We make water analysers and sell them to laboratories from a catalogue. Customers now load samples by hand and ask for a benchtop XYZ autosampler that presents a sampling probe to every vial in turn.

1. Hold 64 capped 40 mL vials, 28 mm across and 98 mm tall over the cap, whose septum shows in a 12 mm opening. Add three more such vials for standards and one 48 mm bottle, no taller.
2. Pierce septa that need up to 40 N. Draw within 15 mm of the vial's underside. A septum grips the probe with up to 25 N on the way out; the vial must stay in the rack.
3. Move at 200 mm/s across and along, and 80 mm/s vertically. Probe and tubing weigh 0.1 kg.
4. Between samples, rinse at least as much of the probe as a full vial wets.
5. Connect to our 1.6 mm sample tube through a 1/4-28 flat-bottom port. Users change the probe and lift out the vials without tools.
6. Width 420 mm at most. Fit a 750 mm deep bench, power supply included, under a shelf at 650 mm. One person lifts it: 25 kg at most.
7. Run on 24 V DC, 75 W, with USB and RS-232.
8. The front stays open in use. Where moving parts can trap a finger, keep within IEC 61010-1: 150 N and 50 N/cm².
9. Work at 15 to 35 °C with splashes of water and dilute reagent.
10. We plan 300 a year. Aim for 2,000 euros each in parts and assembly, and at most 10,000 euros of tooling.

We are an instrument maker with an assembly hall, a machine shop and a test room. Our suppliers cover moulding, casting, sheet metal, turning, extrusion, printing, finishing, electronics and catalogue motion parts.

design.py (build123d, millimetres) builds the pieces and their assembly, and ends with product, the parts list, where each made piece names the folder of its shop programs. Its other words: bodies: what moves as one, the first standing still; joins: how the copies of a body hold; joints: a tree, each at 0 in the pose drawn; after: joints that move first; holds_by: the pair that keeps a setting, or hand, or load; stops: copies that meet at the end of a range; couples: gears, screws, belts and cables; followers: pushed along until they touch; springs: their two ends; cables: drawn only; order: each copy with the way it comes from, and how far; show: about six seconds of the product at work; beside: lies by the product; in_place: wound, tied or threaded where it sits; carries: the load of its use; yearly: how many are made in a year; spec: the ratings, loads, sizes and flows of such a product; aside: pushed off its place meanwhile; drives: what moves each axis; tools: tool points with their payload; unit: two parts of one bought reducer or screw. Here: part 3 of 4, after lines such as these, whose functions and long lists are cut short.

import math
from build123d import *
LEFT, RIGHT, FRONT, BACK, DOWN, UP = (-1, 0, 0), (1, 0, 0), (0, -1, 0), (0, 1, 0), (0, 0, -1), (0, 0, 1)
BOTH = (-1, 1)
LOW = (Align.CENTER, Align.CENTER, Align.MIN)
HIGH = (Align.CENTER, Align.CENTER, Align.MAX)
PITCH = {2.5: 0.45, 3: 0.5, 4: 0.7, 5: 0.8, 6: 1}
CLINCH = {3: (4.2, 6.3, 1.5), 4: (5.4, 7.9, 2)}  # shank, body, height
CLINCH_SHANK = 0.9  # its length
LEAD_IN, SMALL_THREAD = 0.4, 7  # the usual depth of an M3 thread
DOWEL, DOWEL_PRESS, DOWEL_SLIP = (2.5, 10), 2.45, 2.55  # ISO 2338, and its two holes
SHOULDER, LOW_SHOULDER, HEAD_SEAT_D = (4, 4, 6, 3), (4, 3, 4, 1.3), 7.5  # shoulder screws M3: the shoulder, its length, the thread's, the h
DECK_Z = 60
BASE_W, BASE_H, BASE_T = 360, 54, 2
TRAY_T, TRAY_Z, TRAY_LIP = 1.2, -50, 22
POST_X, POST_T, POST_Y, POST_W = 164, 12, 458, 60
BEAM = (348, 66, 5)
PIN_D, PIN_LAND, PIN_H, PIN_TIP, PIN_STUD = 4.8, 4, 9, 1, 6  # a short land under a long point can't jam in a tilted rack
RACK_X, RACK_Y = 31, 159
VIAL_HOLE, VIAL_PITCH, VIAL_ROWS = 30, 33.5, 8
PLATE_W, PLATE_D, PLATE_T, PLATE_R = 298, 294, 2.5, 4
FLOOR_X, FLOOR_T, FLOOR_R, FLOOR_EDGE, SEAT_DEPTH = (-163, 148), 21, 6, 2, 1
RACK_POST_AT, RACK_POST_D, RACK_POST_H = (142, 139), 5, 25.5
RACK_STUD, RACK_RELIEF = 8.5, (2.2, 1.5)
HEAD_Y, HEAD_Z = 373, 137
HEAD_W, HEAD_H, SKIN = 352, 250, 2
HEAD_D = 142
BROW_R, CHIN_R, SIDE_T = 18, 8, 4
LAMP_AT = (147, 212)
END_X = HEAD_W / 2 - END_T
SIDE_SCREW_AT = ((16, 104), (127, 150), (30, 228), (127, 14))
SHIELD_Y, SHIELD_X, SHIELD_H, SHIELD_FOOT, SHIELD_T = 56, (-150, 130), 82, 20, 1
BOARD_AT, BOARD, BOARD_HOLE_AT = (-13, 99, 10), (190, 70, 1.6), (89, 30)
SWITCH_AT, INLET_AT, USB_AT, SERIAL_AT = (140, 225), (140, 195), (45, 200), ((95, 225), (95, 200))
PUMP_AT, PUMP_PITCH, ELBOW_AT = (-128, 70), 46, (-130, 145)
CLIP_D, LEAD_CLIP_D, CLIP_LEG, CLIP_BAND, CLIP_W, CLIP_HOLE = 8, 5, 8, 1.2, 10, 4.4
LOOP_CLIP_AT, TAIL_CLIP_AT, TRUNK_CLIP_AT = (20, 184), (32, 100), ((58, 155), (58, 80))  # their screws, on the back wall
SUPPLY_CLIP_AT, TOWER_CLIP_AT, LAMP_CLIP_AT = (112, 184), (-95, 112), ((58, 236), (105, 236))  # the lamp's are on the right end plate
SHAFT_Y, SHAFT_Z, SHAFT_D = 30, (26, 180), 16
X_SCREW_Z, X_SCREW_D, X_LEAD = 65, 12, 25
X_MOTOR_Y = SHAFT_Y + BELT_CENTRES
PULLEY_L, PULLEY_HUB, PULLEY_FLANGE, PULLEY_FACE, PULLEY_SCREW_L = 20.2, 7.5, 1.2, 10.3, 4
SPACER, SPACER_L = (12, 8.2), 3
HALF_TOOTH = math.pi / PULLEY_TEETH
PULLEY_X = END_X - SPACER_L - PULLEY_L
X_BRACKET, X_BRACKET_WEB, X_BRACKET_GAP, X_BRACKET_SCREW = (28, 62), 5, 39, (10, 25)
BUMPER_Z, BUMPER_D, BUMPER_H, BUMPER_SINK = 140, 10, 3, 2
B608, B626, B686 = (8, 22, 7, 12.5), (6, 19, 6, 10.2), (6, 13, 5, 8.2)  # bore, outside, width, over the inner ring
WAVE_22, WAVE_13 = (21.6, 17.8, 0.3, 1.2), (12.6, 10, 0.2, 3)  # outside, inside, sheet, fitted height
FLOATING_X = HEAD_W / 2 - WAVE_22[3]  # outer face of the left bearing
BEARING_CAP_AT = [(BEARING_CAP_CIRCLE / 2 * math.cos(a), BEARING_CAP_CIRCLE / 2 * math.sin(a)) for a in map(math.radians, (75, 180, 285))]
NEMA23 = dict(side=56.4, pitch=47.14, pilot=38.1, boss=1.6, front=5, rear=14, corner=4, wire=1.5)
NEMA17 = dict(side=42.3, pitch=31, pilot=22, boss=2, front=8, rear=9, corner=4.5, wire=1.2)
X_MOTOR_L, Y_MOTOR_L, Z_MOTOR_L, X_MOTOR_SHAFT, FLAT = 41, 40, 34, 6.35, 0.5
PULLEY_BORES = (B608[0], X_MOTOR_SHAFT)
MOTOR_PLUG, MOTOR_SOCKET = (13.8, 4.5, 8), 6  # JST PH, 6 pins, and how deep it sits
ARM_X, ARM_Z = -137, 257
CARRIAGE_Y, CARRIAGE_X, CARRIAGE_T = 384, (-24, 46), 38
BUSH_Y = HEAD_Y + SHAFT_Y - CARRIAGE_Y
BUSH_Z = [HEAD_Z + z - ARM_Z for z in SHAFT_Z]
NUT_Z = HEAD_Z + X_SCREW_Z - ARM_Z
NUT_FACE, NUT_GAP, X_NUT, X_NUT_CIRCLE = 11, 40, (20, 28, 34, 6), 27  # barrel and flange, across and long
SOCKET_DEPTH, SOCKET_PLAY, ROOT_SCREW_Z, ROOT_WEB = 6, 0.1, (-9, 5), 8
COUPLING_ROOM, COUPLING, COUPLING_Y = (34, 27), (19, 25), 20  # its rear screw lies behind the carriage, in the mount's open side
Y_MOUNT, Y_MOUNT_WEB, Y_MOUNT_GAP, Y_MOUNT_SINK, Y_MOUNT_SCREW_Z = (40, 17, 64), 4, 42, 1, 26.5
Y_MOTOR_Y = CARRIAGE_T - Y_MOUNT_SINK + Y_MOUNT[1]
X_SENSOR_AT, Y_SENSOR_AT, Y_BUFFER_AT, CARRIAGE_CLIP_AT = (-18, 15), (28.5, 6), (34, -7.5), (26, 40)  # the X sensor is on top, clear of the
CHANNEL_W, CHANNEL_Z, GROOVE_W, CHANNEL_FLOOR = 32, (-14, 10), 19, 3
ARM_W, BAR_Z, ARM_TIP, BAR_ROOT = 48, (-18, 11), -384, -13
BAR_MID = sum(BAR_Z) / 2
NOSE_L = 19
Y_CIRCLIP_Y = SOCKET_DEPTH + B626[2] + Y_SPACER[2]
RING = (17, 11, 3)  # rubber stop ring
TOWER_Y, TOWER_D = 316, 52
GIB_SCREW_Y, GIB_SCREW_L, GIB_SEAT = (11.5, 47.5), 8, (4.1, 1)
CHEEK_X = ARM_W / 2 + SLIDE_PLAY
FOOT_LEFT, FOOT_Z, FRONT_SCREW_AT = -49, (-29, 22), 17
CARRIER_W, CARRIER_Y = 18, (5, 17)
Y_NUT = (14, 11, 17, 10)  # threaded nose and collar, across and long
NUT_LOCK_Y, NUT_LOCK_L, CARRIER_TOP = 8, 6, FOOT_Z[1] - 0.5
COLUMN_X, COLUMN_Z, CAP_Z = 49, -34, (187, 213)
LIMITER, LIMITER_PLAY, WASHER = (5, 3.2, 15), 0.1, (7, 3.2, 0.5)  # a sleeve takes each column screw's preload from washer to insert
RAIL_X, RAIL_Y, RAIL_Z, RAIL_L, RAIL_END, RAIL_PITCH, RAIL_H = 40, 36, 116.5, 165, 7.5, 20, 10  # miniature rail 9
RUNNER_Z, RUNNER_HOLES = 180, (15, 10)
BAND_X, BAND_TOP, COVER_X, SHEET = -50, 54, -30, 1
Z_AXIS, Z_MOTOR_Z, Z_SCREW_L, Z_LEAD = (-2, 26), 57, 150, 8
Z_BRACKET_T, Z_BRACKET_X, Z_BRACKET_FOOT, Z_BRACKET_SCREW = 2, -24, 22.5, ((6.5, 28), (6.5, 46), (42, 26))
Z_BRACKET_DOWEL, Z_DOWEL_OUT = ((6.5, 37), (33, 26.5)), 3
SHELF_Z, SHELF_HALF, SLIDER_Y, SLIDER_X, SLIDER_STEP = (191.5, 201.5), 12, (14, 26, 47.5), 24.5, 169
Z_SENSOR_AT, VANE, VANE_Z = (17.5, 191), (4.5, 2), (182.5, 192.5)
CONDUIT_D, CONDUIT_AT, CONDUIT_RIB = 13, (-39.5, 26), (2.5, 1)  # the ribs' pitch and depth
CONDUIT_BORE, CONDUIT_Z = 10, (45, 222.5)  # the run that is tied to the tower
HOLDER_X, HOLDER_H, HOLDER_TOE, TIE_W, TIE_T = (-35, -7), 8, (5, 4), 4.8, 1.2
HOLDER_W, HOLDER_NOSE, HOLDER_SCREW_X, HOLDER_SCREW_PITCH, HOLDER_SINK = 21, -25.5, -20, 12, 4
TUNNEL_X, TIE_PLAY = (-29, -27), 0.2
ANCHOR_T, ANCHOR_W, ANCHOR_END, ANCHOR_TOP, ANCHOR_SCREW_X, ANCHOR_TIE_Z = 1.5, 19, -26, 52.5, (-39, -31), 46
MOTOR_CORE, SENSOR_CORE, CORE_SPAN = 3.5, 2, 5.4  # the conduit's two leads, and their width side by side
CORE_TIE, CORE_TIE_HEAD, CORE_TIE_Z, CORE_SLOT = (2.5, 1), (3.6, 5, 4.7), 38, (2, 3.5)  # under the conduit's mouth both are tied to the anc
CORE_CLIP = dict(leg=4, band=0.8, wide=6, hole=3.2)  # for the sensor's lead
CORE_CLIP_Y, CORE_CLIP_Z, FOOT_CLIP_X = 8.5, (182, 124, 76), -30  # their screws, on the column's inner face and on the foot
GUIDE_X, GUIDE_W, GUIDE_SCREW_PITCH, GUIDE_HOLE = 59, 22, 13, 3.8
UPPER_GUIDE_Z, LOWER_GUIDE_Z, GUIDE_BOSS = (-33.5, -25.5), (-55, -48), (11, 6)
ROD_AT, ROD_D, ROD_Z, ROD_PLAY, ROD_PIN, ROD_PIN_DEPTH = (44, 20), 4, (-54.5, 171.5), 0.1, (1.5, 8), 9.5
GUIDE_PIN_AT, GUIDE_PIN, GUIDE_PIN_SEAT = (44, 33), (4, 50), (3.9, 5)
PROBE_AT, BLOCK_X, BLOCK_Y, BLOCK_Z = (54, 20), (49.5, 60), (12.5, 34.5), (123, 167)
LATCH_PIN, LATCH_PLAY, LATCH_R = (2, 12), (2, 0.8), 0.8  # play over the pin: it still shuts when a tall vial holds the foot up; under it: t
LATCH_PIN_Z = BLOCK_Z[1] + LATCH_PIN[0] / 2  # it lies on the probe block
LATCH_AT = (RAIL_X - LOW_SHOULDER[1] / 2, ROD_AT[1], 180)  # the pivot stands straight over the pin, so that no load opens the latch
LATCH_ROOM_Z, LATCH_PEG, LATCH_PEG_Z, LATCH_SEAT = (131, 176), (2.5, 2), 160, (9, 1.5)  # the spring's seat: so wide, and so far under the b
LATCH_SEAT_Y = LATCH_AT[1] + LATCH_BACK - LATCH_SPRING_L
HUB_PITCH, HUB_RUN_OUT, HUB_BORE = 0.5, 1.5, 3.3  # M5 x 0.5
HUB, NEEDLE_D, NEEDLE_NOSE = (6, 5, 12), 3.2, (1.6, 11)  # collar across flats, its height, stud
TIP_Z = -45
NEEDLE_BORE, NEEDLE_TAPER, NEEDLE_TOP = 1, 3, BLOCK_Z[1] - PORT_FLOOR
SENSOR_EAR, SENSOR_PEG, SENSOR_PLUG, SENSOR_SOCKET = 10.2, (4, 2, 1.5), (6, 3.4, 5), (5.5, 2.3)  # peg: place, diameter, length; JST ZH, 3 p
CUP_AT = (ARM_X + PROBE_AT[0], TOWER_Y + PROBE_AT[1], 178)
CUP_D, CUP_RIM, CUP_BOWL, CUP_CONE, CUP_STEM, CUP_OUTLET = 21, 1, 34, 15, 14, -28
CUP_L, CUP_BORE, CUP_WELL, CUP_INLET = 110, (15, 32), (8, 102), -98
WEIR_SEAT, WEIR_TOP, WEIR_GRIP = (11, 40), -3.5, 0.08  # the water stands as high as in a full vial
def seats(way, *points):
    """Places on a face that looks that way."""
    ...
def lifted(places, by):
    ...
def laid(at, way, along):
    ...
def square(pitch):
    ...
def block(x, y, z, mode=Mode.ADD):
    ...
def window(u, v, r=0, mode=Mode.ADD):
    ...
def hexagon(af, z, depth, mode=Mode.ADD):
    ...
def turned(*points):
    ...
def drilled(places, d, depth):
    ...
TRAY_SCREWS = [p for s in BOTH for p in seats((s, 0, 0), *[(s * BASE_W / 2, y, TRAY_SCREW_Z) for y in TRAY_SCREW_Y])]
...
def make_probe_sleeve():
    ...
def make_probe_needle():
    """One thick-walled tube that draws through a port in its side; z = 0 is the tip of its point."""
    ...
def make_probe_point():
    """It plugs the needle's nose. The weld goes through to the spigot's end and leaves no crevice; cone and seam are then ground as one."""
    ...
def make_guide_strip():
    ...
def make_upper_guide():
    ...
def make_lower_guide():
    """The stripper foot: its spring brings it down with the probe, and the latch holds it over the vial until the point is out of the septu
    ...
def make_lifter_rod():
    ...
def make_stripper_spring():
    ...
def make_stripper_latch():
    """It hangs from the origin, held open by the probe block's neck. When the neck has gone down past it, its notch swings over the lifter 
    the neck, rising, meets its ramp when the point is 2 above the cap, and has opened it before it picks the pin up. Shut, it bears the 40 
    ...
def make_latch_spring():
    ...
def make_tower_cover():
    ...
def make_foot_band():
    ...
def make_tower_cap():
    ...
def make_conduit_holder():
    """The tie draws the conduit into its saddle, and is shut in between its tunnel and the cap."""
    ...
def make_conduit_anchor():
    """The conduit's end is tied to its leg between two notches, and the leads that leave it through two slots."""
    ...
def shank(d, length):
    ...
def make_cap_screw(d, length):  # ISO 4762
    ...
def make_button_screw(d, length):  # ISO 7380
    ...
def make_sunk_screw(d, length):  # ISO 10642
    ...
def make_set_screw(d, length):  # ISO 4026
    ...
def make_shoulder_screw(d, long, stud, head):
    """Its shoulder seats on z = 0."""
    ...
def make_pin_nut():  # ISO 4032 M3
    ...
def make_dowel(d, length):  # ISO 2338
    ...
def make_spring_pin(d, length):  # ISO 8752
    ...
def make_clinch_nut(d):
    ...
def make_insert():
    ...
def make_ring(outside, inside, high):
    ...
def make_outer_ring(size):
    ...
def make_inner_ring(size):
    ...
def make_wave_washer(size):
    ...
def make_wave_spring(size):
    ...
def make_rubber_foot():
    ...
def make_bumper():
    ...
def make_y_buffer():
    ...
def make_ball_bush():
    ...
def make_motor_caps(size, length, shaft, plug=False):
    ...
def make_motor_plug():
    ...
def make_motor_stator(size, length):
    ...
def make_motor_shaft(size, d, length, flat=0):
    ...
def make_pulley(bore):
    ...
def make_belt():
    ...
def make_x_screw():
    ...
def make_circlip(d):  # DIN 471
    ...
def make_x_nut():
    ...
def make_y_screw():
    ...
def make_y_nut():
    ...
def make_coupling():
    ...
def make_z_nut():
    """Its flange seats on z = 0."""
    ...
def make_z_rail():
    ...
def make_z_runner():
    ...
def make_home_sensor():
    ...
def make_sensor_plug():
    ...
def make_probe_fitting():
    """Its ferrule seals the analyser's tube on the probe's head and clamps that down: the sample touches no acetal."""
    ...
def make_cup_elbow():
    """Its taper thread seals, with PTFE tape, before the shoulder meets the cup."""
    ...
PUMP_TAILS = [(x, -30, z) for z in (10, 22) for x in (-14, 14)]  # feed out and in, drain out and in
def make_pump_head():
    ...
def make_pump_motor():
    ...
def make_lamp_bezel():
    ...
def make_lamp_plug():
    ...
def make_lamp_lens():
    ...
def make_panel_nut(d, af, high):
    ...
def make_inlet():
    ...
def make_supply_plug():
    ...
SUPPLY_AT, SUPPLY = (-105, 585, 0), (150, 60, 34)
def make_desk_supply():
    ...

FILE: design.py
def make_switch_housing():
    with BuildPart() as housing:
        Box(21, 15, 2, align=LOW)
        fillet(housing.edges().filter_by(Axis.Z), 1)
        Box(18.9, 12.7, 12.5, align=HIGH)
        with BuildSketch(Plane.XZ):  # snap wedges
            Polygon((9.4, -1.6), (10.15, -2.9), (9.4, -8), align=None)
            mirror(about=Plane.YZ)
        extrude(amount=2.8, both=True)
        block((-8.45, 8.45), (-5.65, 5.65), (-4.6, 2), Mode.SUBTRACT)
        drilled(seats(BACK, (0, 6.1, 1)), 1.3, 12.2)
        for x in (0, 7):
            block((x - 0.4, x + 0.4), (-2.4, 2.4), (-20, -12.5))
    return housing.part


def make_switch_rocker():
    with BuildPart() as rocker:
        with BuildSketch(Plane.XZ):
            Circle(8.3)
            Polygon((0, 1.3), (-8.3, 2.8), (-8.3, -2), (8.3, -2), (8.3, 2.8), align=None, mode=Mode.INTERSECT)
        extrude(amount=5.5, both=True)
        Cylinder(0.6, 12.1, rotation=(90, 0, 0))
    return rocker.part


def make_serial_socket():
    with BuildPart() as socket:
        with BuildSketch():
            RectangleRounded(31, 12.6, 1)
        extrude(amount=-4)
        Box(19, 10, 10, align=HIGH)
        with BuildSketch() as shell:
            Trapezoid(16.9, 8.3, 80)
            fillet(shell.vertices(), 2)
        extrude(amount=6)
        drilled(seats(UP, *[(2.77 * (k - (n - 1) / 2), y, 6) for n, y in ((5, -1.42), (4, 1.42)) for k in range(n)]), 1.2, 4)
        drilled(seats(UP, *[(s * SERIAL_PITCH / 2, 0, 0) for s in BOTH]), 3, 4)
    return socket.part


def make_jack_screw():
    with BuildPart() as screw:
        turned(*shank(3, 6), (1.5, 0), (0, 0))
        hexagon(5, 0, 4)
        drilled(seats(UP, (0, 0, 4)), 2.85, 3.2)  # 4-40, for the lead's locking screw
    return screw.part


def make_usb_socket():
    with BuildPart() as socket:
        with BuildSketch():
            SlotOverall(36, 13)
        extrude(amount=-6)
        Box(15, 14, 24, align=HIGH)
        Box(12, 11, 2, align=LOW)
        block((-4.3, 4.3), (-3.9, 3.9), (-7, 2), Mode.SUBTRACT)
        block((-2.8, 2.8), (-1.6, 1.6), (-7, 1))
        drilled(seats(UP, *[(s * USB_PITCH / 2, 0, 0) for s in BOTH]), 3, 6)
    return socket.part


ELBOW_OUT, ELBOW_UP, ELBOW_CONTACTS = 24, 28, 14
GX_FRONT, GX_BACK, GX_TAILS, GX_NUT = 9.5, -9.5, -14, (16, 18, 2)  # GX16, from the wall's outside
GX_PINS = [(0, 0), *[(3.8 * math.cos(a), 3.8 * math.sin(a)) for a in map(math.radians, range(0, 360, 60))]]


def make_tower_socket():
    with BuildPart() as socket:
        turned((0, GX_BACK), (8, GX_BACK), (8, -SKIN - 2.5), (9.5, -SKIN - 2.5), (9.5, -SKIN), (8, -SKIN), (8, GX_FRONT - LEAD_IN), (8 - LEAD_IN, GX_FRONT), (6.6, GX_FRONT), (6.6, -1), (0, -1))
        block((-1.1, 1.1), (0, 7.2), (-1, GX_FRONT), Mode.SUBTRACT)  # the slot for the plug's key
        with Locations(*[(x, y, GX_TAILS) for x, y in GX_PINS]):
            Cylinder(0.5, GX_FRONT - 2 - GX_TAILS, align=LOW)
    return socket.part


def make_conduit_elbow():
    """An angled plug: conduit and leads come off the head with it, as one harness."""
    with BuildPart() as elbow:
        turned((0, -0.5), (6.45, -0.5), (6.45, GX_FRONT), (7.2, GX_FRONT), (7.2, GX_FRONT + 1), (6.45, GX_FRONT + 1), (6.45, GX_FRONT + 3), (9.5, GX_FRONT + 3), (9.5, ELBOW_OUT + 7), (7, ELBOW_OUT + 9.5),
               (0, ELBOW_OUT + 9.5))
        block((-0.9, 0.9), (0, 7), (-0.5, GX_FRONT))
        drilled(seats(DOWN, *[(x, y, -0.5) for x, y in GX_PINS]), 1.05, GX_FRONT)
        with Locations(*seats(RIGHT, (0, 0, ELBOW_OUT))):
            Cylinder(9, ELBOW_UP, align=LOW)
        drilled(seats(RIGHT, (ELBOW_UP, 0, ELBOW_OUT)), CONDUIT_D + 0.2, ELBOW_UP + 2)
        drilled(seats(DOWN, (0, 0, ELBOW_CONTACTS)), 12, ELBOW_OUT + 5 - ELBOW_CONTACTS)
    return elbow.part


def make_elbow_nut():
    with BuildPart() as nut:
        turned((8.02, 2.5), (9.5, 2.5), (9.5, GX_FRONT + 2.8), (6.6, GX_FRONT + 2.8), (6.6, GX_FRONT + 1), (8.02, GX_FRONT + 1))
        with PolarLocations(9.7, 16):
            Cylinder(0.6, 2 * GX_FRONT, align=LOW, mode=Mode.SUBTRACT)  # grip
    return nut.part


def make_conduit():
    (pitch, depth), r, length = CONDUIT_RIB, CONDUIT_D / 2, CONDUIT_Z[1] - CONDUIT_Z[0]
    rib = ((r, 0.25), (r - depth, 0.35), (r - depth, 0.65), (r, 0.75))
    with BuildPart() as conduit:
        turned((CONDUIT_BORE / 2, 0), (r, 0), *[(x, (k + share) * pitch) for k in range(round(length / pitch)) for x, share in rib], (r, length), (CONDUIT_BORE / 2, length))
    return conduit.part

def make_tie(reach):
    """Round the conduit, and round a post that ends so far from its axis."""
    r = CONDUIT_D / 2
    with BuildPart() as tie:
        with BuildSketch():
            Circle(r + TIE_T)
            window((0, reach + TIE_T), (-r - TIE_T, r + TIE_T))
            Circle(r, mode=Mode.SUBTRACT)
            window((0, reach), (-r, r), mode=Mode.SUBTRACT)
        extrude(amount=TIE_W)
        fillet(tie.edges().filter_by(Axis.Z).group_by(Axis.X)[-1], TIE_T)
        block((-r - 6, -r - 0.5), (-3, 3), (-TIE_T, TIE_W + TIE_T))
    return tie.part


def make_core_tie():
    """Round both leads and the anchor's leg, whose face lies on x = 0."""
    (wide, thick), half = CORE_TIE, CORE_SPAN / 2
    with BuildPart() as tie:
        for out, mode in ((thick, Mode.ADD), (0, Mode.SUBTRACT)):
            with BuildSketch() as strap:
                window((-ANCHOR_T - out, MOTOR_CORE + out), (-half - out, half + out))
                fillet(strap.vertices().group_by(Axis.X)[-1], MOTOR_CORE / 2 + out)
            extrude(amount=wide / 2, both=True, mode=mode)
        fillet(tie.edges().filter_by(Axis.Z).group_by(Axis.X)[0], thick)
        with Locations((MOTOR_CORE + thick / 2, 0, 0)):
            Box(*CORE_TIE_HEAD, align=(Align.MIN, Align.CENTER, Align.CENTER))
    return tie.part


def clip_axis(d, leg=CLIP_LEG, band=CLIP_BAND):
    """How far a clip holds its cable from its screw, and off the wall."""
    return d / 2 + leg, d / 2 + band


def make_cable_clip(d, leg=CLIP_LEG, band=CLIP_BAND, wide=CLIP_W, hole=CLIP_HOLE):
    """Its screw stands on the origin."""
    reach, lift = clip_axis(d, leg, band)
    with BuildPart() as clip:
        with BuildSketch(Plane.XZ):
            with Locations((-reach, lift)):
                Circle(lift)
            window((-reach, wide / 2), (0, 2 * band))
            with Locations((-reach, lift)):
                Circle(d / 2, mode=Mode.SUBTRACT)
        extrude(amount=wide / 2, both=True)
        drilled(seats(UP, (0, 0, 2 * band)), hole, 2 * band)
    return clip.part


PLUG_H = {2.5: 9.8, 3.96: 16.5}  # JST XH and VH, mated


def make_board_plug(name):
    pins, pitch, _ = SOCKETS[name]
    (long, wide), high = ((pins - 1) * pitch + 4.9, 5.8) if pitch < 3 else (pins * pitch, 8.5), PLUG_H[pitch]
    with BuildPart() as plug:
        Box(long, wide, high - 2, align=LOW)
        Box(long - 1, wide - 1.6, high, align=LOW)
        block((-1, 1), (-wide / 2 - 0.6, 0), (3, high))  # key and latch
    return plug.part


if __name__ == "__main__":
    base, rack, head = Location((0, 0, DECK_Z)), Location((RACK_X, RACK_Y, DECK_Z)), Location((0, HEAD_Y, HEAD_Z))
    arm, tower, cup = Location((ARM_X, CARRIAGE_Y, ARM_Z)), Location((ARM_X, TOWER_Y, ARM_Z)), Location(CUP_AT)
    flip = Rotation(180, 0, 0)
    storey = RACK_POST_H + PLATE_T
    x_axis = lambda x, y=SHAFT_Y, turn=0: head * laid((x, y, X_SCREW_Z), RIGHT, BACK) * Rotation(0, 0, turn)
    y_axis = lambda y: arm * laid((0, y, 0), BACK, RIGHT)
    rear = lambda spot, along=RIGHT: head * laid((spot[0], HEAD_D, spot[1]), BACK, along)
    x_motor = x_axis(END_X - X_BRACKET[0], X_MOTOR_Y, -90)
    pulleys = x_axis(PULLEY_X, turn=math.degrees(HALF_TOOTH)), x_axis(PULLEY_X, X_MOTOR_Y, -90)
    y_motor = arm * laid((0, Y_MOTOR_Y, 0), FRONT, LEFT)
    z_motor = tower * laid((*Z_AXIS, Z_MOTOR_Z), UP, FRONT)
    rail = lambda z: tower * laid((RAIL_X, RAIL_Y, z), LEFT, UP)
    probe = lambda z: tower * Location((*PROBE_AT, z))
    lamp = head * laid((LAMP_AT[0], 0, LAMP_AT[1]), FRONT, RIGHT)
    on_wall = lambda spot, along: rear(spot, along) * Location((0, 0, -SKIN)) * flip
    cable_clips = [on_wall(LOOP_CLIP_AT, UP), arm * CARRIAGE_CLIP, *[on_wall(p, LEFT) for p in (TAIL_CLIP_AT, *TRUNK_CLIP_AT)]]
    lead_clips = [on_wall(SUPPLY_CLIP_AT, UP), on_wall(TOWER_CLIP_AT, LEFT), *[head * laid((END_X, *p), LEFT, UP) for p in LAMP_CLIP_AT]]
    sensors = arm * X_SENSOR, arm * Y_SENSOR, tower * Z_SENSOR
    motor_socket = lambda length: laid((0, MOTOR_SOCKET - NEMA17["side"] / 2, 0.6 * NEMA17["rear"] - length), FRONT, RIGHT)
    socket = lambda name: head * Location(BOARD_AT) * Location((*SOCKETS[name][2], BOARD[2]))
    cup_elbow = lambda d, z, along: cup * laid((-d / 2, 0, z), LEFT, along)

    post, pin, rack_post, side_cover, shaft, flag, bar, ring = make_post(), make_rack_pin(), make_rack_post(), make_side_cover(), make_guide_shaft(), make_home_flag(), make_slide_bar(), make_stop_ring()
    foot, bumper, bush, sensor, elbow, serial = make_rubber_foot(), make_bumper(), make_ball_bush(), make_home_sensor(), make_cup_elbow(), make_serial_socket()
    gib, dowel, rod_pin, shoulder_screw, clip, lead_clip = make_gib(), make_dowel(*DOWEL), make_spring_pin(*ROD_PIN), make_shoulder_screw(*SHOULDER), make_cable_clip(CLIP_D), make_cable_clip(LEAD_CLIP_D)
    low_screw, core_clip, limiter, washer, brass_insert = make_shoulder_screw(*LOW_SHOULDER), make_cable_clip(SENSOR_CORE, **CORE_CLIP), make_ring(*LIMITER), make_ring(*WASHER), make_insert()
    outer_608, inner_608, clinch3, clinch4, standoff, set4 = make_outer_ring(B608), make_inner_ring(B608), make_clinch_nut(3), make_clinch_nut(4), make_ring(4.2, 3, BOARD_AT[2]), make_set_screw(4, 5)
    cap = {size: make_cap_screw(*size) for size in ((2.5, 8), (2.5, 12), (3, 6), (3, 8), (3, 10), (3, 12), (3, 16), (3, 20), (4, 12), (4, 25), (5, 12), (6, 20))}
    button = {size: make_button_screw(*size) for size in ((3, 6), (3, 8), (3, 10), (4, 8))}
    sunk = {size: make_sunk_screw(*size) for size in ((3, 8), (3, 10), (3, 12), (5, 16), (6, 16))}

    assembly = Compound(children=[
        base * make_base_pan(),  # Base pan-1
        base * make_bottom_cover(),  # Bottom cover-1
        base * Location((0, POST_Y, -BASE_T - BEAM[2])) * make_post_beam(),  # Post beam-1
        *[base * Location((s * POST_X, POST_Y, 0), (0, 0, 90 - 90 * s)) * post for s in BOTH],  # Post
        *[base * p * cap[6, 20] for p in seats(DOWN, *[(x, y, -BASE_T - BEAM[2]) for x, y in POST_BOLTS])],  # Post bolt
        *[base * p * flip * clinch4 for p in lifted(TRAY_SCREWS, -BASE_T - TRAY_T) + lifted(FEET, -TRAY_T)],  # Base clinch nut
        *[base * p * foot for p in FEET],  # Foot
        *[base * p * button[4, 8] for p in lifted(FEET, 2.8)],  # Foot screw
        *[base * p * button[4, 8] for p in TRAY_SCREWS],  # Bottom cover screw
        *[base * Location(p) * pin for p in PINS],  # Rack pin
        *[base * p * make_pin_nut() for p in seats(DOWN, *[(x, y, -BASE_T) for x, y in PINS])],  # Rack pin nut
        rack * make_rack_floor(),  # Rack floor-1
        rack * Location((0, 0, FLOOR_T + RACK_POST_H)) * make_middle_plate(),  # Middle plate-1
        rack * Location((0, 0, FLOOR_T + RACK_POST_H + storey)) * make_top_plate(),  # Top plate-1
        *[rack * Location((x, y, FLOOR_T + k * storey)) * rack_post for k in (0, 1) for x, y in RACK_POSTS],  # Rack post
        *[rack * Location((x, y, FLOOR_T + 2 * storey - 0.04)) * sunk[3, 8] for x, y in RACK_POSTS],  # Rack screw

        head * Location((-END_X, 0, 0)) * make_left_end_plate(),  # Left end plate-1
        head * Location((END_X, 0, 0)) * make_right_end_plate(),  # Right end plate-1
        *[head * p * sunk[5, 16] for s in BOTH for p in across(s, s * (HEAD_W / 2 - 0.05), TONGUE_AT)],  # Post screw
        *[head * p * shaft for p in across(1, 0, SHAFT_AT)],  # Guide shaft
        *[head * p * sunk[6, 16] for s in BOTH for p in across(s, s * (HEAD_W / 2 - 0.03), SHAFT_AT)],  # Shaft screw
        *[head * p * bumper for s in BOTH for p in across(s, s * (END_X + BUMPER_SINK), [(SHAFT_Y, BUMPER_Z)])],  # X bumper
        head * laid((-END_X, *X_FLAG_AT), RIGHT, BACK) * flag,  # Home flag-1
        *[head * p * button[3, 8] for p in across(1, SHEET - END_X, X_FLAG_HOLES)],  # Flag screw
        x_axis(0, turn=math.degrees(HALF_TOOTH)) * make_x_screw(),  # X lead screw-1
        *[x_axis(x) * outer_608 for x in (-FLOATING_X, END_X)],  # X bearing outer
        *[x_axis(x) * inner_608 for x in (-FLOATING_X, END_X)],  # X bearing inner
        x_axis(END_X) * make_bearing_cap(),  # Bearing cap-1
        *[x_axis(HEAD_W / 2 - 0.04) * Location(p) * sunk[3, 8] for p in BEARING_CAP_AT],  # Bearing cap screw
        x_axis(END_X + B608[2]) * make_circlip(B608[0]),  # X circlip-1
        x_axis(-HEAD_W / 2) * make_wave_washer(WAVE_22),  # X wave washer-1
        x_axis(END_X - SPACER_L) * make_pulley_spacer(),  # Pulley spacer-1
        pulleys[0] * make_pulley(PULLEY_BORES[0]),  # Pulley-1
        pulleys[1] * make_pulley(PULLEY_BORES[1]),  # Motor pulley-1
        *[p * q * make_set_screw(4, PULLEY_SCREW_L) for p, pair in zip(pulleys, PULLEY_SCREWS) for q in pair],  # Pulley set screw
        x_axis(PULLEY_X + PULLEY_HUB + PULLEY_FLANGE + PULLEY_FACE / 2) * make_belt(),  # X belt-1
        head * Location((END_X - X_BRACKET[0], X_MOTOR_Y, X_SCREW_Z)) * make_x_motor_bracket(),  # X motor bracket-1
        *[head * p * cap[4, 12] for p in across(1, HEAD_W / 2 - TENSION_SINK, TENSION_AT)],  # Tension screw
        x_motor * make_motor_caps(NEMA23, X_MOTOR_L, X_MOTOR_SHAFT),  # X motor caps-1
        x_motor * make_motor_stator(NEMA23, X_MOTOR_L),  # X motor stator-1
        x_motor * make_motor_shaft(NEMA23, X_MOTOR_SHAFT, 21, 15),  # X motor shaft-1
        *[x_motor * p * cap[5, 12] for p in seats(DOWN, *[(x, y, -NEMA23["front"]) for x, y in square(NEMA23["pitch"])])],  # X motor screw

        head * make_chassis(),  # Chassis-1
        *[head * p * button[3, 8] for p in CHASSIS_SCREWS],  # Chassis screw
        head * make_upper_cover(),  # Upper cover-1
        head * make_lower_cover(),  # Lower cover-1
        *[head * p * button[3, 8] for p in UPPER_SCREWS],  # Upper cover screw
        *[head * p * button[3, 8] for p in LOWER_SCREWS],  # Lower cover screw
        *[head * Location((x, 0, 0)) * side_cover for x in (-HEAD_W / 2 - SIDE_T, HEAD_W / 2)],  # Side cover
        *[head * p * button[3, 10] for s in BOTH for p in across(s, s * (HEAD_W / 2 + SIDE_T), SIDE_SCREW_AT)],  # Side cover screw
        head * make_inner_shield(),  # Inner shield-1
        *[head * p * flip * clinch3 for p in lifted(SHIELD_SCREWS, -SKIN - SHIELD_T)],  # Shield clinch nut
        *[head * p * button[3, 6] for p in SHIELD_SCREWS],  # Shield screw
        *[head * p * standoff for p in STANDOFFS],  # Board standoff
        head * Location(BOARD_AT) * make_main_board(),  # Main board-1
        *[head * p * button[3, 6] for p in lifted(STANDOFFS, BOARD_AT[2] + BOARD[2])],  # Board screw
        socket("supply") * make_board_plug("supply"),  # Supply connector-1
        socket("x motor") * make_board_plug("x motor"),  # X motor connector-1
        socket("carriage") * make_board_plug("carriage"),  # Carriage connector-1
        socket("tower") * make_board_plug("tower"),  # Tower connector-1
        socket("pump") * make_board_plug("pump"),  # Pump connector-1
        socket("lamp") * make_board_plug("lamp"),  # Lamp connector-1
        *[socket(name) * make_board_plug(name) for name in ("serial 1", "serial 2")],  # Serial connector
        socket("usb") * make_board_plug("usb"),  # USB connector-1
        rear(SWITCH_AT) * make_switch_housing(),  # Power switch-1
        rear(SWITCH_AT) * Location((0, 0, 1), (0, -10, 0)) * make_switch_rocker(),  # Power switch rocker-1
        rear(INLET_AT) * make_inlet(),  # Supply socket-1
        rear(INLET_AT) * make_panel_nut(12, 14, 4.3),  # Supply socket nut-1
        rear(INLET_AT) * make_supply_plug(),  # Supply plug-1
        Location(SUPPLY_AT) * make_desk_supply(),  # Desk supply-1
        *[rear(p) * Location((0, 0, -SKIN)) * serial for p in SERIAL_AT],  # Serial socket
        *[head * p * make_jack_screw() for p in JACK_SCREWS],  # Jack screw
        rear(USB_AT) * Location((0, 0, -SKIN)) * make_usb_socket(),  # USB socket-1
        *[head * p * button[3, 6] for p in PORT_SCREWS],  # Socket screw
        rear(PUMP_AT, LEFT) * make_pump_head(),  # Rinse pump head-1
        rear(PUMP_AT, LEFT) * make_pump_motor(),  # Rinse pump motor-1
        *[head * p * flip * clinch3 for p in lifted(PUMP_SCREWS, -SKIN)],  # Pump clinch nut
        *[head * p * button[3, 8] for p in lifted(PUMP_SCREWS, 3)],  # Pump screw
        rear(ELBOW_AT, UP) * make_tower_socket(),  # Tower socket-1
        rear(ELBOW_AT, UP) * Location((0, 0, SKIN + GX_NUT[2])) * make_panel_nut(*GX_NUT),  # Tower socket nut-1
        rear(ELBOW_AT, UP) * make_conduit_elbow(),  # Conduit elbow-1
        rear(ELBOW_AT, UP) * make_elbow_nut(),  # Conduit elbow nut-1
        *[head * p * clinch4 for p in WALL_CLIPS],  # Clip clinch nut
        *[p * clip for p in cable_clips],  # Cable clip
        *[p * lead_clip for p in lead_clips],  # Lead clip
        *[p * button[4, 8] for p in lifted(cable_clips + lead_clips, 2 * CLIP_BAND)],  # Clip screw
        lamp * make_lamp_bezel(),  # Status lamp-1
        lamp * make_lamp_lens(),  # Status lamp lens-1
        lamp * make_panel_nut(16, 19, 3),  # Status lamp nut-1
        lamp * make_lamp_plug(),  # Lamp plug-1
        cup * make_rinse_cup(),  # Rinse cup-1
        cup * Location((0, 0, -WEIR_SEAT[1])) * make_weir_tube(),  # Weir tube-1
        cup * make_cup_bracket(),  # Cup bracket-1
        *[head * p * button[3, 10] for p in CUP_SCREWS],  # Cup screw
        *[p * elbow for p in (cup_elbow(CUP_D, CUP_OUTLET, (0, 1, -1)), cup_elbow(CUP_STEM, CUP_INLET, BACK))],  # Cup elbow

        arm * make_x_carriage(),  # X carriage-1
        *[arm * p * bush for p in across(1, CARRIAGE_X[0], [(BUSH_Y, z) for z in BUSH_Z])],  # Ball bush
        *[arm * p * set4 for p in BUSH_SCREWS],  # Bush set screw
        arm * laid((NUT_FACE, BUSH_Y, NUT_Z), RIGHT, BACK) * make_x_nut(),  # X nut-1
        *[arm * p * cap[3, 12] for p in lifted(X_NUT_SCREWS, X_NUT[3])],  # X nut screw
        *[p * sensor for p in sensors],  # Home sensor
        *[p * SENSOR_LEAD * make_sensor_plug() for p in sensors],  # Sensor plug
        *[arm * p * EAR * Location((0, 0, 2.5)) * button[3, 8] for p in (X_SENSOR, Y_SENSOR)],  # Sensor screw
        tower * Z_SENSOR * EAR * Location((0, 0, 2.5)) * washer,  # Z sensor washer-1
        tower * Z_SENSOR * EAR * Location((0, 0, 3)) * button[3, 10],  # Z sensor screw-1
        arm * laid((Y_BUFFER_AT[0], 0, Y_BUFFER_AT[1]), FRONT, RIGHT) * make_y_buffer(),  # Y buffer-1
        arm * make_arm_channel(),  # Arm channel-1
        *[arm * p * cap[3, 16] for p in ROOT_SCREWS],  # Arm root screw
        *[arm * Location((s * CHANNEL_W / 2, ARM_TIP, BAR_MID), (0, 90 - 90 * s, 0)) * bar for s in BOTH],  # Slide bar
        *[arm * p * shoulder_screw for s in BOTH for p in across(s, s * CHANNEL_W / 2, BAR_AT)],  # Slide bar screw
        arm * Location((0, ARM_TIP, 0)) * make_end_cap(),  # End cap-1
        *[arm * p * cap[3, 12] for s in BOTH for p in across(s, s * CHANNEL_W / 2, NOSE_AT)],  # End cap screw
        y_axis(0) * make_y_screw(),  # Y lead screw-1
        y_axis(SOCKET_DEPTH) * make_outer_ring(B626),  # Y root bearing outer-1
        y_axis(SOCKET_DEPTH) * make_inner_ring(B626),  # Y root bearing inner-1
        y_axis(SOCKET_DEPTH + B626[2]) * make_bearing_spacer(),  # Bearing spacer-1
        y_axis(Y_CIRCLIP_Y) * make_circlip(B626[0]),  # Y circlip-1
        y_axis(ARM_TIP + NOSE_L - B686[2]) * make_outer_ring(B686),  # Y tip bearing outer-1
        y_axis(ARM_TIP + NOSE_L - B686[2]) * make_inner_ring(B686),  # Y tip bearing inner-1
        y_axis(ARM_TIP + NOSE_L - B686[2] - WAVE_13[3]) * make_wave_spring(WAVE_13),  # Y wave washer-1
        y_axis(ARM_TIP + NOSE_L) * ring,  # Stop ring-1
        y_axis(COUPLING_Y) * make_coupling(),  # Y coupling-1
        *[y_axis(COUPLING_Y) * p * cap[2.5, 8] for p in CLAMP_SCREWS],  # Coupling screw
        arm * Location((0, CARRIAGE_T - Y_MOUNT_SINK, 0)) * make_y_motor_mount(),  # Y motor mount-1
        *[arm * p * cap[4, 25] for p in lifted(Y_MOUNT_SCREWS, Y_MOUNT[1])],  # Y mount screw
        y_motor * make_motor_caps(NEMA17, Y_MOTOR_L, 5, plug=True),  # Y motor caps-1
        y_motor * make_motor_stator(NEMA17, Y_MOTOR_L),  # Y motor stator-1
        y_motor * make_motor_shaft(NEMA17, 5, 20, 15),  # Y motor shaft-1
        *[y_motor * Location((x, y, Y_MOUNT_WEB)) * cap[3, 8] for x, y in square(NEMA17["pitch"])],  # Y motor screw
        *[p * make_motor_plug() for p in (y_motor * motor_socket(Y_MOTOR_L), z_motor * motor_socket(Z_MOTOR_L))],  # Motor plug

        tower * make_tower_foot(),  # Tower foot-1
        *[tower * p * gib for p in GIBS],  # Gib
        *[tower * p * make_set_screw(4, GIB_SCREW_L) for p in GIB_SCREWS],  # Gib screw
        tower * Location((0, CARRIER_Y[0], 0)) * make_nut_carrier(),  # Nut carrier-1
        tower * laid((0, CARRIER_Y[1], 0), BACK, RIGHT) * make_y_nut(),  # Y nut-1
        tower * laid((0, 0.04, FRONT_SCREW_AT), FRONT, RIGHT) * sunk[3, 10],  # Carrier screw-1
        tower * Location((0, CARRIER_Y[0] + NUT_LOCK_Y, Y_NUT[0] / 2 + NUT_LOCK_L)) * make_set_screw(3, NUT_LOCK_L),  # Nut set screw-1
        tower * make_tower_column(),  # Tower column-1
        *[tower * p * brass_insert for p in across(1, CHEEK_X, COLUMN_AT)],  # Foot insert
        *[tower * p * brass_insert for p in across(-1, CHEEK_X, Z_BRACKET_SCREW) + LATCH_PIVOT],  # Column insert
        *[tower * p * limiter for p in across(1, CHEEK_X, COLUMN_AT)],  # Column sleeve
        *[tower * p * washer for p in across(1, COLUMN_SEAT_X, COLUMN_AT)],  # Column washer
        *[tower * p * cap[3, 20] for p in across(1, COLUMN_SEAT_X + WASHER[2], COLUMN_AT)],  # Column screw
        *[tower * p * dowel for p in across(1, CHEEK_X - DOWEL[1] / 2, COLUMN_DOWEL) + across(1, CHEEK_X - Z_DOWEL_OUT, Z_BRACKET_DOWEL)],  # Dowel
        tower * make_rail_spine(),  # Rail spine-1
        *[tower * p * low_screw for p in across(1, SPINE_X, SPINE_AT)],  # Spine screw
        rail(RAIL_Z) * make_z_rail(),  # Z rail-1
        *[tower * p * cap[3, 6] for p in across(-1, RAIL_X - 3, RAIL_AT)],  # Rail screw
        tower * make_z_motor_bracket(),  # Z motor bracket-1
        *[tower * p * button[3, 8] for p in across(-1, CHEEK_X - Z_BRACKET_T, Z_BRACKET_SCREW)],  # Z bracket screw
        z_motor * make_motor_caps(NEMA17, Z_MOTOR_L, 8, plug=True),  # Z motor caps-1
        z_motor * make_motor_stator(NEMA17, Z_MOTOR_L),  # Z motor stator-1
        z_motor * make_motor_shaft(NEMA17, 8, Z_SCREW_L),  # Z lead screw-1
        *[tower * Location((x, y, Z_MOTOR_Z + Z_BRACKET_T)) * button[3, 6] for x, y in Z_MOTOR_AT],  # Z motor screw
        *[tower * Location((*Z_AXIS, z)) * ring for z in (Z_MOTOR_Z + Z_BRACKET_T, CAP_Z[1] - SHEET - RING[2])],  # Stop ring
        tower * Y_FLAG * flag,  # Home flag-2
        *[tower * p * button[3, 8] for p in lifted(Y_FLAG_SCREWS, SHEET)],  # Flag screw
        tower * make_guide_strip(),  # Guide strip-1
        *[tower * p * cap[3, 8] for p in across(1, STRIP_FACE, STRIP_AT)],  # Strip screw
        tower * make_upper_guide(),  # Upper guide-1
        *[tower * p * cap[2.5, 12] for p in across(1, GUIDE_X - GUIDE_SINK, UPPER_GUIDE_AT)],  # Upper guide screw
        tower * make_lower_guide(),  # Lower guide-1
        tower * Location(ROD_AT) * make_lifter_rod(),  # Lifter rod-1
        *[tower * p * rod_pin for p in across(1, ROD_AT[0] + ROD_PIN[1] / 2, [(ROD_AT[1], z) for z in ROD_PIN_Z])],  # Rod pin
        tower * laid((ROD_AT[0] + ROD_PIN[1] / 2, ROD_AT[1], LATCH_PIN_Z), RIGHT, UP) * make_spring_pin(*LATCH_PIN),  # Latch pin-1
        tower * Location((*GUIDE_PIN_AT, LOWER_GUIDE_Z[1] - GUIDE_PIN_SEAT[1])) * make_dowel(*GUIDE_PIN),  # Guide pin-1
        tower * Location((*ROD_AT, LOWER_GUIDE_Z[1])) * make_stripper_spring(),  # Stripper spring-1
        tower * Location(LATCH_AT) * make_stripper_latch(),  # Stripper latch-1
        *[tower * p * low_screw for p in LATCH_PIVOT],  # Latch screw
        tower * laid((LATCH_AT[0], LATCH_SEAT_Y, LATCH_PEG_Z), BACK, RIGHT) * make_latch_spring(),  # Latch spring-1

        *[tower * p * core_clip for p in (*COLUMN_CLIPS, FOOT_CLIP)],  # Tower clip
        *[tower * p * button[3, 8] for p in lifted((*COLUMN_CLIPS, FOOT_CLIP), 2 * CORE_CLIP["band"])],  # Tower clip screw
        tower * make_foot_band(),  # Foot band-1
        *[tower * p * button[3, 8] for p in lifted(BAND_SCREWS, SHEET)],  # Band screw
        tower * make_tower_cover(),  # Tower cover-1
        *[tower * p * button[3, 8] for p in lifted(COVER_SCREWS, SHEET)],  # Tower cover screw
        tower * make_tower_cap(),  # Tower cap-1
        *[tower * p * button[3, 8] for p in lifted(CAP_SCREWS, SHEET)],  # Tower cap screw
        *[tower * p * flip * clinch3 for p in lifted(TAB_SCREWS, -2 * SHEET)],  # Cover clinch nut
        *[tower * p * button[3, 6] for p in TAB_SCREWS],  # Cap side screw
        *[tower * Location((x, y, CAP_Z[1] - SHEET)) * flip * clinch3 for x, y in HOLDER_AT],  # Cap clinch nut
        tower * Location((0, 0, CAP_Z[1])) * make_conduit_holder(),  # Conduit holder-1
        *[tower * Location((x, y, CAP_Z[1] + HOLDER_H - HOLDER_SINK)) * button[3, 8] for x, y in HOLDER_AT],  # Holder screw
        tower * Location((*CONDUIT_AT, CONDUIT_Z[0])) * make_conduit(),  # Conduit-1
        tower * Location((*CONDUIT_AT, CAP_Z[1] + TIE_PLAY)) * make_tie(TUNNEL_X[0] - CONDUIT_AT[0]),  # Conduit tie-1
        tower * make_conduit_anchor(),  # Conduit anchor-1
        *[tower * p * button[3, 8] for p in lifted(ANCHOR_SCREWS, ANCHOR_T)],  # Anchor screw
        tower * laid((*CONDUIT_AT, ANCHOR_TIE_Z), UP, LEFT) * make_tie(CONDUIT_D / 2 + ANCHOR_T),  # Anchor tie-1
        tower * Location((CONDUIT_AT[0] - CONDUIT_D / 2, CONDUIT_AT[1], CORE_TIE_Z)) * make_core_tie(),  # Lead tie-1

        rail(RUNNER_Z) * make_z_runner(),  # Z runner-1
        tower * make_z_slider(),  # Z slider-1
        *[tower * p * sunk[3, 8] for p in across(-1, SLIDER_X + 0.04, RUNNER_AT)],  # Runner screw
        tower * Location((*Z_AXIS, SHELF_Z[1])) * make_z_nut(),  # Z nut-1
        *[tower * Location((x, y, SHELF_Z[1] + 3.5)) * cap[3, 10] for x, y in Z_NUT_AT],  # Z nut screw
        tower * make_probe_block(),  # Probe block-1
        *[tower * p * sunk[3, 12] for p in across(-1, SLIDER_X + 0.04, NECK_AT)],  # Probe block screw
        probe(BLOCK_Z[0]) * make_probe_hub(),  # Probe hub-1
        probe(NEEDLE_TOP) * make_probe_sleeve(),  # Probe sleeve-1
        probe(TIP_Z) * make_probe_needle(),  # Probe needle-1
        probe(TIP_Z) * make_probe_point(),  # Probe point-1
        probe(BLOCK_Z[1]) * make_probe_fitting(),  # Probe fitting-1
    ])


def made(folder, material, finish, *threads):
    return {"folder": folder, "material": material, "finish": finish, **({"threads": list(threads)} if threads else {})}


def bought(name, material, finish, grams, *threads, **more):
    return {"bought": name, "material": material, "finish": finish, "grams": grams, **({"threads": list(threads)} if threads else {}), **more}


def thread(male, d, pitch, start, end):
    return {"male": male, "d": d, "pitch": pitch, "from": list(start), "to": list(end)}


def nuts(spots, z, depth):
    return [thread(False, 3, PITCH[3], (x, y, z), (x, y, z - depth)) for x, y in spots]


def copies(name, *numbers):
    """Copies 1 to n, or from the first number to the second."""
    return [f"{name}-{k}" for k in range(numbers[0] if len(numbers) > 1 else 1, numbers[-1] + 1)]


def put(what, way, travel=30):
    return {"put": [what] if isinstance(what, str) else what, "from": list(way), "travel": travel}


def first(*what):
    return {"put": list(what)}


def group(name, *steps):
    return {"group": name, "steps": list(steps)}


def in_head(x, y, z):
    return [x, HEAD_Y + y, HEAD_Z + z]


def in_arm(x, y, z):
    return [ARM_X + x, CARRIAGE_Y + y, ARM_Z + z]


def in_tower(x, y, z):
    return [ARM_X + x, TOWER_Y + y, ARM_Z + z]


def on_head(x, y, z, way):
    return ["frame", in_head(x, y, z), way]


def on_arm(x, y, z, way):
    return ["arm", in_arm(x, y, z), way]


def on_tower(x, y, z, way):
    return ["tower", in_tower(x, y, z), way]


def cable(d, finish, *through):
    return {"d": d, "finish": finish, "through": list(through)}


def plugged(name, along=0):
    _, pitch, (x, y) = SOCKETS[name]
    return on_head(BOARD_AT[0] + x + along, BOARD_AT[1] + y, BOARD_AT[2] + BOARD[2] + PLUG_H[pitch], DOWN)


def pump_tail(k):
    x, y, z = PUMP_TAILS[k]
    return on_head(PUMP_AT[0] - x, HEAD_D + z, PUMP_AT[1] + y, UP)


def loop(out, up):
    """The rolling loop from the carriage's clip to the one on the back wall; a core lies so far off the middle."""
    reach, lift = clip_axis(CLIP_D)
    near, far, z = CARRIAGE_Y - HEAD_Y + CARRIAGE_T + lift + out, HEAD_D - SKIN - lift - out, LOOP_CLIP_AT[1] - reach + up
    x = ARM_X + CARRIAGE_CLIP_AT[0]
    return [["arm", in_head(x + 6, near, z), LEFT], ["arm", in_head(x - 6, near, z), LEFT], ["arm", in_head(x - 6 - (far - near) / 2, (near + far) / 2, z), BACK],
            on_head(x - 6, far, z, RIGHT), on_head(LOOP_CLIP_AT[0] - 6, far, z, RIGHT), on_head(LOOP_CLIP_AT[0] + 6, far, z, RIGHT)]


def down_wall(d, off, *clips):
    """Down the back wall through these clips, behind all that the carriage sweeps; a core lies so far off their middle."""
    reach, lift = clip_axis(d)
    return [on_head(x + reach + off[0], HEAD_D - SKIN - lift + off[1], z - s * CLIP_W / 2, DOWN) for x, z in clips for s in BOTH]


def trunk(r, angle):
    return down_wall(CLIP_D, (r * math.cos(math.radians(angle)), r * math.sin(math.radians(angle))), *TRUNK_CLIP_AT)


def along_wall(out, up):
    reach, lift = clip_axis(LEAD_CLIP_D)
    return [on_head(SUPPLY_CLIP_AT[0] - s * CLIP_W / 2, HEAD_D - SKIN - lift - out, SUPPLY_CLIP_AT[1] - reach + up, LEFT) for s in BOTH]


def along_end_plate(up):
    reach, lift = clip_axis(LEAD_CLIP_D)
    return [on_head(END_X - lift, y + s * CLIP_W / 2, z - reach + up, BACK) for y, z in LAMP_CLIP_AT for s in BOTH]


def to_board(out, up, along):
    return [*down_wall(CLIP_D, (up, -out), TAIL_CLIP_AT), plugged("carriage", along)]


def down_tower():
    """The Z sensor's lead: forward over the column's front wall, down through its clips, in front of the motor, and through the clip on the foot."""
    (reach, lift), half = clip_axis(SENSOR_CORE, CORE_CLIP["leg"], CORE_CLIP["band"]), CORE_CLIP["wide"] / 2
    x, y, plug = CHEEK_X - lift, CORE_CLIP_Y - reach, (RAIL_X - SENSOR_SOCKET[1], Z_SENSOR_AT[0], Z_SENSOR_AT[1] + SENSOR_OUT)
    return [on_tower(*plug, UP), on_tower(plug[0], 10.5, 208.5, FRONT), on_tower(30, y, 208.5, LEFT), on_tower(x, y, 200.5, DOWN),
            *[on_tower(x, y, z - s * half, DOWN) for z in CORE_CLIP_Z for s in BOTH], on_tower(12, 3, Z_MOTOR_Z + 1, (-1, 0, -1)), on_tower(-14, 3, 30, (-1, 0, -1)),
            *[on_tower(FOOT_CLIP_X - s * half, y, FOOT_Z[1] + lift, LEFT) for s in BOTH], on_tower(-44, 14.5, 25, (0, 1, 0.2))]


def conduit(d, side):
    """A core from its tie on the anchor, at the front or the back of the pair, through the conduit and on to the elbow's contacts."""
    (x, z), (middle, y), beside = ELBOW_AT, CONDUIT_AT, side * (CORE_SPAN - d) / 2
    off = beside + side * 0.5
    run = [on_tower(middle - (CONDUIT_D - d) / 2, y + beside, CORE_TIE_Z, UP), on_tower(middle - (CONDUIT_BORE - d) / 2 + 0.6, y + beside, CONDUIT_Z[0], (0.6, 0, 1)),
           *[on_tower(middle, y + off, height, UP) for height in (CONDUIT_Z[0] + 11, CAP_Z[1])]]
    return [*run, *[[body, [p[0], p[1] + off, p[2]], way] for body, p, way in CONDUIT], on_head(x, HEAD_D + ELBOW_CONTACTS, z - off, FRONT)]


def over_vial(column, row):
    return {"x": RACK_X + (column - (VIAL_ROWS - 1) / 2) * VIAL_PITCH - CUP_AT[0], "y": RACK_Y + (row - (VIAL_ROWS - 1) / 2) * VIAL_PITCH - CUP_AT[1]}


CONDUIT = [on_tower(*CONDUIT_AT, CONDUIT_Z[1], [0.2, 0.1, 1]), ["tower", [-108, 358, 538], [1, 0.15, 0]], ["frame", [5, 385, 504], [1, 0.3, -0.65]],
           ["frame", [98, 460, 433], [0, 1, -0.2]], ["frame", [-12, 528, 448], LEFT], ["frame", [-94, 536, 417], [-0.75, 0.05, -0.66]],
           on_head(ELBOW_AT[0], HEAD_D + ELBOW_OUT, ELBOW_AT[1] + ELBOW_UP - 12, DOWN)]
TWIN = (("red plastic", 1), ("black plastic", -1))
X_LEADS = (END_X - X_BRACKET[0] - X_MOTOR_L + 0.6 * NEMA23["rear"], X_MOTOR_Y - NEMA23["side"] / 2 + 2)
PLUG_OUT, SENSOR_OUT = NEMA17["side"] / 2 - MOTOR_SOCKET + MOTOR_PLUG[2], SENSOR_SOCKET[0] + SENSOR_PLUG[2]
Y_LEADS = (Y_MOTOR_Y + Y_MOTOR_L - 0.6 * NEMA17["rear"], PLUG_OUT)
Z_LEADS = (Z_AXIS[0] - PLUG_OUT, Z_AXIS[1], Z_MOTOR_Z - Z_MOTOR_L + 0.6 * NEMA17["rear"])
BLACK, SLATE, WHITE, NATURAL = "#1c1c1f paint", "#34353c paint", "#e9e7e2 plastic", "#d9d9d2 plastic"
AL, AL_SHEET, STEEL, STAINLESS, ACETAL = "aluminium 6061-T6", "aluminium 5052-H32", "steel DC01", "stainless steel 304", "acetal (POM)"
X_MOTOR, Y_MOTOR = "NEMA stepper motor 23, 56 x 41, D shaft 6.35, 0.55 N m", "NEMA 17 x 40 stepper motor, 0.42 N m, 1.5 A, with D shaft 5 x 20 and 6-pin socket"
Z_MOTOR = "NEMA 17 x 34 stepper motor, 0.26 N m, 1.3 A, with integral lead screw Tr8 x 8 x 150 and flanged nut"
X_SET, Y_SET = "lead screw 12 x 25, PTFE coated, ends machined, with preloaded flanged nut", "lead screw 10 x 20, ends machined, with preloaded thread-mount nut"
RAIL, PULLEY = "miniature linear guide MGN9C, rail 165 long, 1.86 kN", "flanged toothed pulley 24-3M-09 with hub"
SWITCH, INLET = "snap-in rocker switch KCD1, on-off, 10 A", "DC power socket DC-099, 5.5 x 2.5, with nut, 24 V 5 A"
LAMP, PUMP, ELBOW = "panel indicator lamp 16 mm, flat head, LED, 24 V DC, black bezel", "two-channel peristaltic pump with gear motor 24 V 5 W, feed 80 mL/min, drain 120", "angled 7-pole GX16 plug with ring nut and gland for 13 mm conduit, 5 A"
TOWER_SOCKET = "7-pole GX16 panel socket with inside flange and front nut, 5 A"
MOTOR_THREADS = nuts(square(NEMA17["pitch"]), 0, 4.5)
LOW_SCREW = "low-head shoulder screw 4 x 3, M3 x 4, stainless, white head, with locking patch"
STANDARD = {  # set screws, the rack pins' nuts, and the screws of motors, lead nuts, slide bars, the rail and the arm's root go into metal with medium thread-locker
    "ISO4762 M2.5x8": ["Coupling screw"], "ISO4762 M2.5x12": ["Upper guide screw"], "ISO4762 M3x8": ["Y motor screw", "Strip screw"], "ISO4762 M3x6": ["Rail screw"], "ISO4762 M3x10": ["Z nut screw"],
    "ISO4762 M3x12": ["X nut screw", "End cap screw"], "ISO4762 M3x20": ["Column screw"], "ISO4762 M4x12": ["Tension screw"], "ISO4762 M4x25": ["Y mount screw"], "ISO4762 M5x12": ["X motor screw"],
    "ISO4762 M6x20": ["Post bolt"], "ISO7380 M3x6": ["Shield screw", "Board screw", "Socket screw", "Z motor screw", "Cap side screw"], "ISO7380 M3x10": ["Side cover screw", "Cup screw", "Z sensor screw"],
    "ISO7380 M3x8": ["Flag screw", "Chassis screw", "Upper cover screw", "Lower cover screw", "Pump screw", "Sensor screw", "Z bracket screw", "Band screw", "Tower cover screw", "Tower cap screw",
                     "Holder screw", "Anchor screw", "Tower clip screw"],
    "ISO7380 M4x8": ["Foot screw", "Bottom cover screw", "Clip screw"], "ISO4026 M4x4": ["Pulley set screw"], "ISO4026 M4x5": ["Bush set screw"], "ISO4026 M3x6": ["Nut set screw"],
    "ISO10642 M3x8": ["Rack screw", "Runner screw", "Bearing cap screw"], "ISO10642 M3x12": ["Probe block screw"], "ISO10642 M3x10": ["Carrier screw"],
    "ISO10642 M5x16": ["Post screw"], "ISO10642 M6x16": ["Shaft screw"], "ISO4032 M3": ["Rack pin nut"], "ISO2338 2.5x10": ["Dowel"], "ISO2338 4x50": ["Guide pin"],
    "CLINCH M3": ["Shield clinch nut", "Pump clinch nut", "Cover clinch nut"], "CLINCH M4": ["Base clinch nut", "Clip clinch nut"], "STANDOFF M3x10": ["Board standoff"],
    "ISO7089 M3": ["Z sensor washer", "Column washer"], "INSERT M3x5.7": ["Foot insert", "Column insert"],
    "BEARING 608": ["X bearing outer", "X bearing inner"], "BEARING 626": ["Y root bearing outer", "Y root bearing inner"], "BEARING 686": ["Y tip bearing outer", "Y tip bearing inner"],
}
CONNECTORS = {"Supply connector": "supply", "X motor connector": "x motor", "Carriage connector": "carriage", "Tower connector": "tower", "Pump connector": "pump", "Lamp connector": "lamp",
              "Serial connector": "serial 1", "USB connector": "usb"}
BOARD_PLUGS = [name + "-1" for name in CONNECTORS] + ["Serial connector-2"]

product = {
    "name": "XYZ laboratory autosampler, 64 vials",
    "yearly": 300,
    "pieces": {
        "Base pan": made("base_pan", STEEL, BLACK),
        "Bottom cover": made("bottom_cover", STEEL, BLACK),
        "Post beam": made("post_beam", "mild steel S235", "zinc steel"),
        "Post": made("post", AL, BLACK),
        "Rack pin": made("rack_pin", "stainless steel 303", "stainless steel", thread(True, 3, PITCH[3], (0, 0, -1), (0, 0, -PIN_STUD))),
        "Rack floor": made("rack_floor", "PP", "#dfe1e6 plastic", *nuts(RACK_POSTS, FLOOR_T, RACK_STUD + 1)),
        "Middle plate": made("middle_plate", AL_SHEET, "#26262b paint"),
        "Top plate": made("top_plate", AL_SHEET, "#26262b paint"),
        "Rack post": made("rack_post", "stainless steel 303", "stainless steel", thread(True, 3, PITCH[3], (0, 0, -RACK_RELIEF[1]), (0, 0, -RACK_STUD)), *nuts([(0, 0)], RACK_POST_H, SMALL_THREAD)),
        "Left end plate": made("left_end_plate", AL, "aluminium"),
        "Right end plate": made("right_end_plate", AL, "aluminium"),
        "Bearing cap": made("bearing_cap", AL, "aluminium"),
        "Chassis": made("chassis", AL_SHEET, SLATE),
        "Upper cover": made("upper_cover", AL_SHEET, SLATE),
        "Lower cover": made("lower_cover", AL_SHEET, SLATE),
        "Side cover": made("side_cover", AL_SHEET, "#dededc paint"),
        "Inner shield": made("inner_shield", AL_SHEET, BLACK),
        "Main board": made("main_board", "FR4", "green plastic"),
        "Guide shaft": made("guide_shaft", "hardened shaft steel", "ground steel"),
        "Pulley spacer": made("pulley_spacer", "brass C360", "brass"),
        "X motor bracket": made("x_motor_bracket", AL, BLACK),
        "Home flag": made("home_flag", STAINLESS, "stainless steel"),
        "Rinse cup": made("rinse_cup", "PP", NATURAL),
        "Weir tube": made("weir_tube", "PP", NATURAL),
        "Cup bracket": made("cup_bracket", "PP", WHITE),
        "X carriage": made("x_carriage", AL, BLACK),
        "Y motor mount": made("y_motor_mount", AL, BLACK),
        "Arm channel": made("arm_channel", AL, "aluminium"),
        "Bearing spacer": made("bearing_spacer", "brass C360", "brass"),
        "Slide bar": made("slide_bar", "HDPE", "#eeecee plastic"),
        "End cap": made("end_cap", AL, "#77716c paint"),
        "Stop ring": made("stop_ring", "rubber NBR", "black rubber"),
        "Tower foot": made("tower_foot", ACETAL, WHITE),
        "Gib": made("gib", ACETAL, WHITE),
        "Nut carrier": made("nut_carrier", "brass C360", "brass"),
        "Tower column": made("tower_column", ACETAL, WHITE),
        "Rail spine": made("rail_spine", "mild steel S235", "zinc steel"),
        "Z motor bracket": made("z_motor_bracket", AL_SHEET, "aluminium"),
        "Z slider": made("z_slider", AL, "aluminium"),
        "Probe block": made("probe_block", ACETAL, "#e6e0d4 plastic", thread(False, 5, HUB_PITCH, (*PROBE_AT, BLOCK_Z[0] + HUB_RUN_OUT), (*PROBE_AT, BLOCK_Z[0] + HUB[2] + 1.5))),
        "Probe hub": made("probe_hub", "stainless steel 316", "stainless steel", thread(True, 5, HUB_PITCH, (0, 0, 1), (0, 0, HUB[2]))),
        "Probe sleeve": made("probe_sleeve", "stainless steel 316", "stainless steel"),
        "Probe needle": made("probe_needle", "stainless steel 316", "stainless steel"),
        "Probe point": made("probe_point", "stainless steel 316", "stainless steel"),
        "Guide strip": made("guide_strip", STAINLESS, "stainless steel"),
        "Upper guide": made("upper_guide", ACETAL, WHITE),
        "Lower guide": made("lower_guide", ACETAL, WHITE),
        "Lifter rod": made("lifter_rod", "stainless steel 303", "stainless steel"),
        "Stripper spring": made("stripper_spring", STAINLESS, "stainless steel"),
        "Stripper latch": made("stripper_latch", "brass C360", "brass"),
        "Latch spring": made("latch_spring", STAINLESS, "stainless steel"),
        "Tower cover": made("tower_cover", STEEL, "#3c3f45 paint"),
        "Foot band": made("foot_band", STAINLESS, "stainless steel"),
        "Tower cap": made("tower_cap", STAINLESS, "stainless steel"),
        "Conduit holder": made("conduit_holder", AL, BLACK),
        "Conduit anchor": made("conduit_anchor", STAINLESS, "stainless steel"),
        **{name: {"bought": size, **({"finish": "stainless steel"} if size.startswith("ISO") else {})} for size, names in STANDARD.items() for name in names},
        **{name: bought(f"JST {'VH' if SOCKETS[key][1] > 3 else 'XH'} {SOCKETS[key][0]}-pin keyed header with plug, {key.rstrip(' 1')}", "PA6", "white plastic", 0.3 * SOCKETS[key][0]) for name, key in CONNECTORS.items()},
        "Slide bar screw": bought("shoulder screw 4 x 4, M3 x 6, stainless, white head", "stainless steel 303", "#e4dedb paint", 1.5, thread(True, 3, PITCH[3], (0, 0, 0), (0, 0, -SHOULDER[2]))),
        **{name: bought(LOW_SCREW, "stainless steel 303", "#e4dedb paint", 0.8, thread(True, 3, PITCH[3], (0, 0, 0), (0, 0, -LOW_SHOULDER[2]))) for name in ("Spine screw", "Latch screw")},
        "Cap clinch nut": bought("self-clinching nut M3 for stainless sheet 1, hardened stainless A286", "hardened stainless steel A286", "stainless steel", 0.33,
                                 thread(False, 3, PITCH[3], (0, 0, CLINCH[3][2]), (0, 0, -CLINCH_SHANK))),
        "Column sleeve": bought("aluminium round spacer M3 x 15, plain, outside 5", "aluminium", "aluminium", 0.47),
        "Gib screw": bought("self-locking set screw M4 x 8, flat point, with nylon patch", STAINLESS, "stainless steel", 0.6, thread(True, 4, PITCH[4], (0, 0, 0), (0, 0, -GIB_SCREW_L))),
        "Rod pin": bought("slotted spring pin ISO 8752 1.5 x 8, stainless", "stainless spring steel 301", "stainless steel", 0.07, flexible=True),
        "Latch pin": bought("slotted spring pin ISO 8752 2 x 12, stainless", "stainless spring steel 301", "stainless steel", 0.18, flexible=True),
        "Arm root screw": {"bought": "ISO4762 M3x16", "finish": "blackened steel"},  # class 12.9, for a hand's weight on the arm's tip
        "X bumper": {"bought": "FOOT 10x3"},
        "X circlip": bought("shaft circlip DIN 471 8 x 0.8, groove 7.6 x 0.9", "spring steel", "blackened spring steel", 0.24, flexible=True),
        "Y circlip": bought("shaft circlip DIN 471 6 x 0.7, groove 5.7 x 0.8", "spring steel", "blackened spring steel", 0.14, flexible=True),
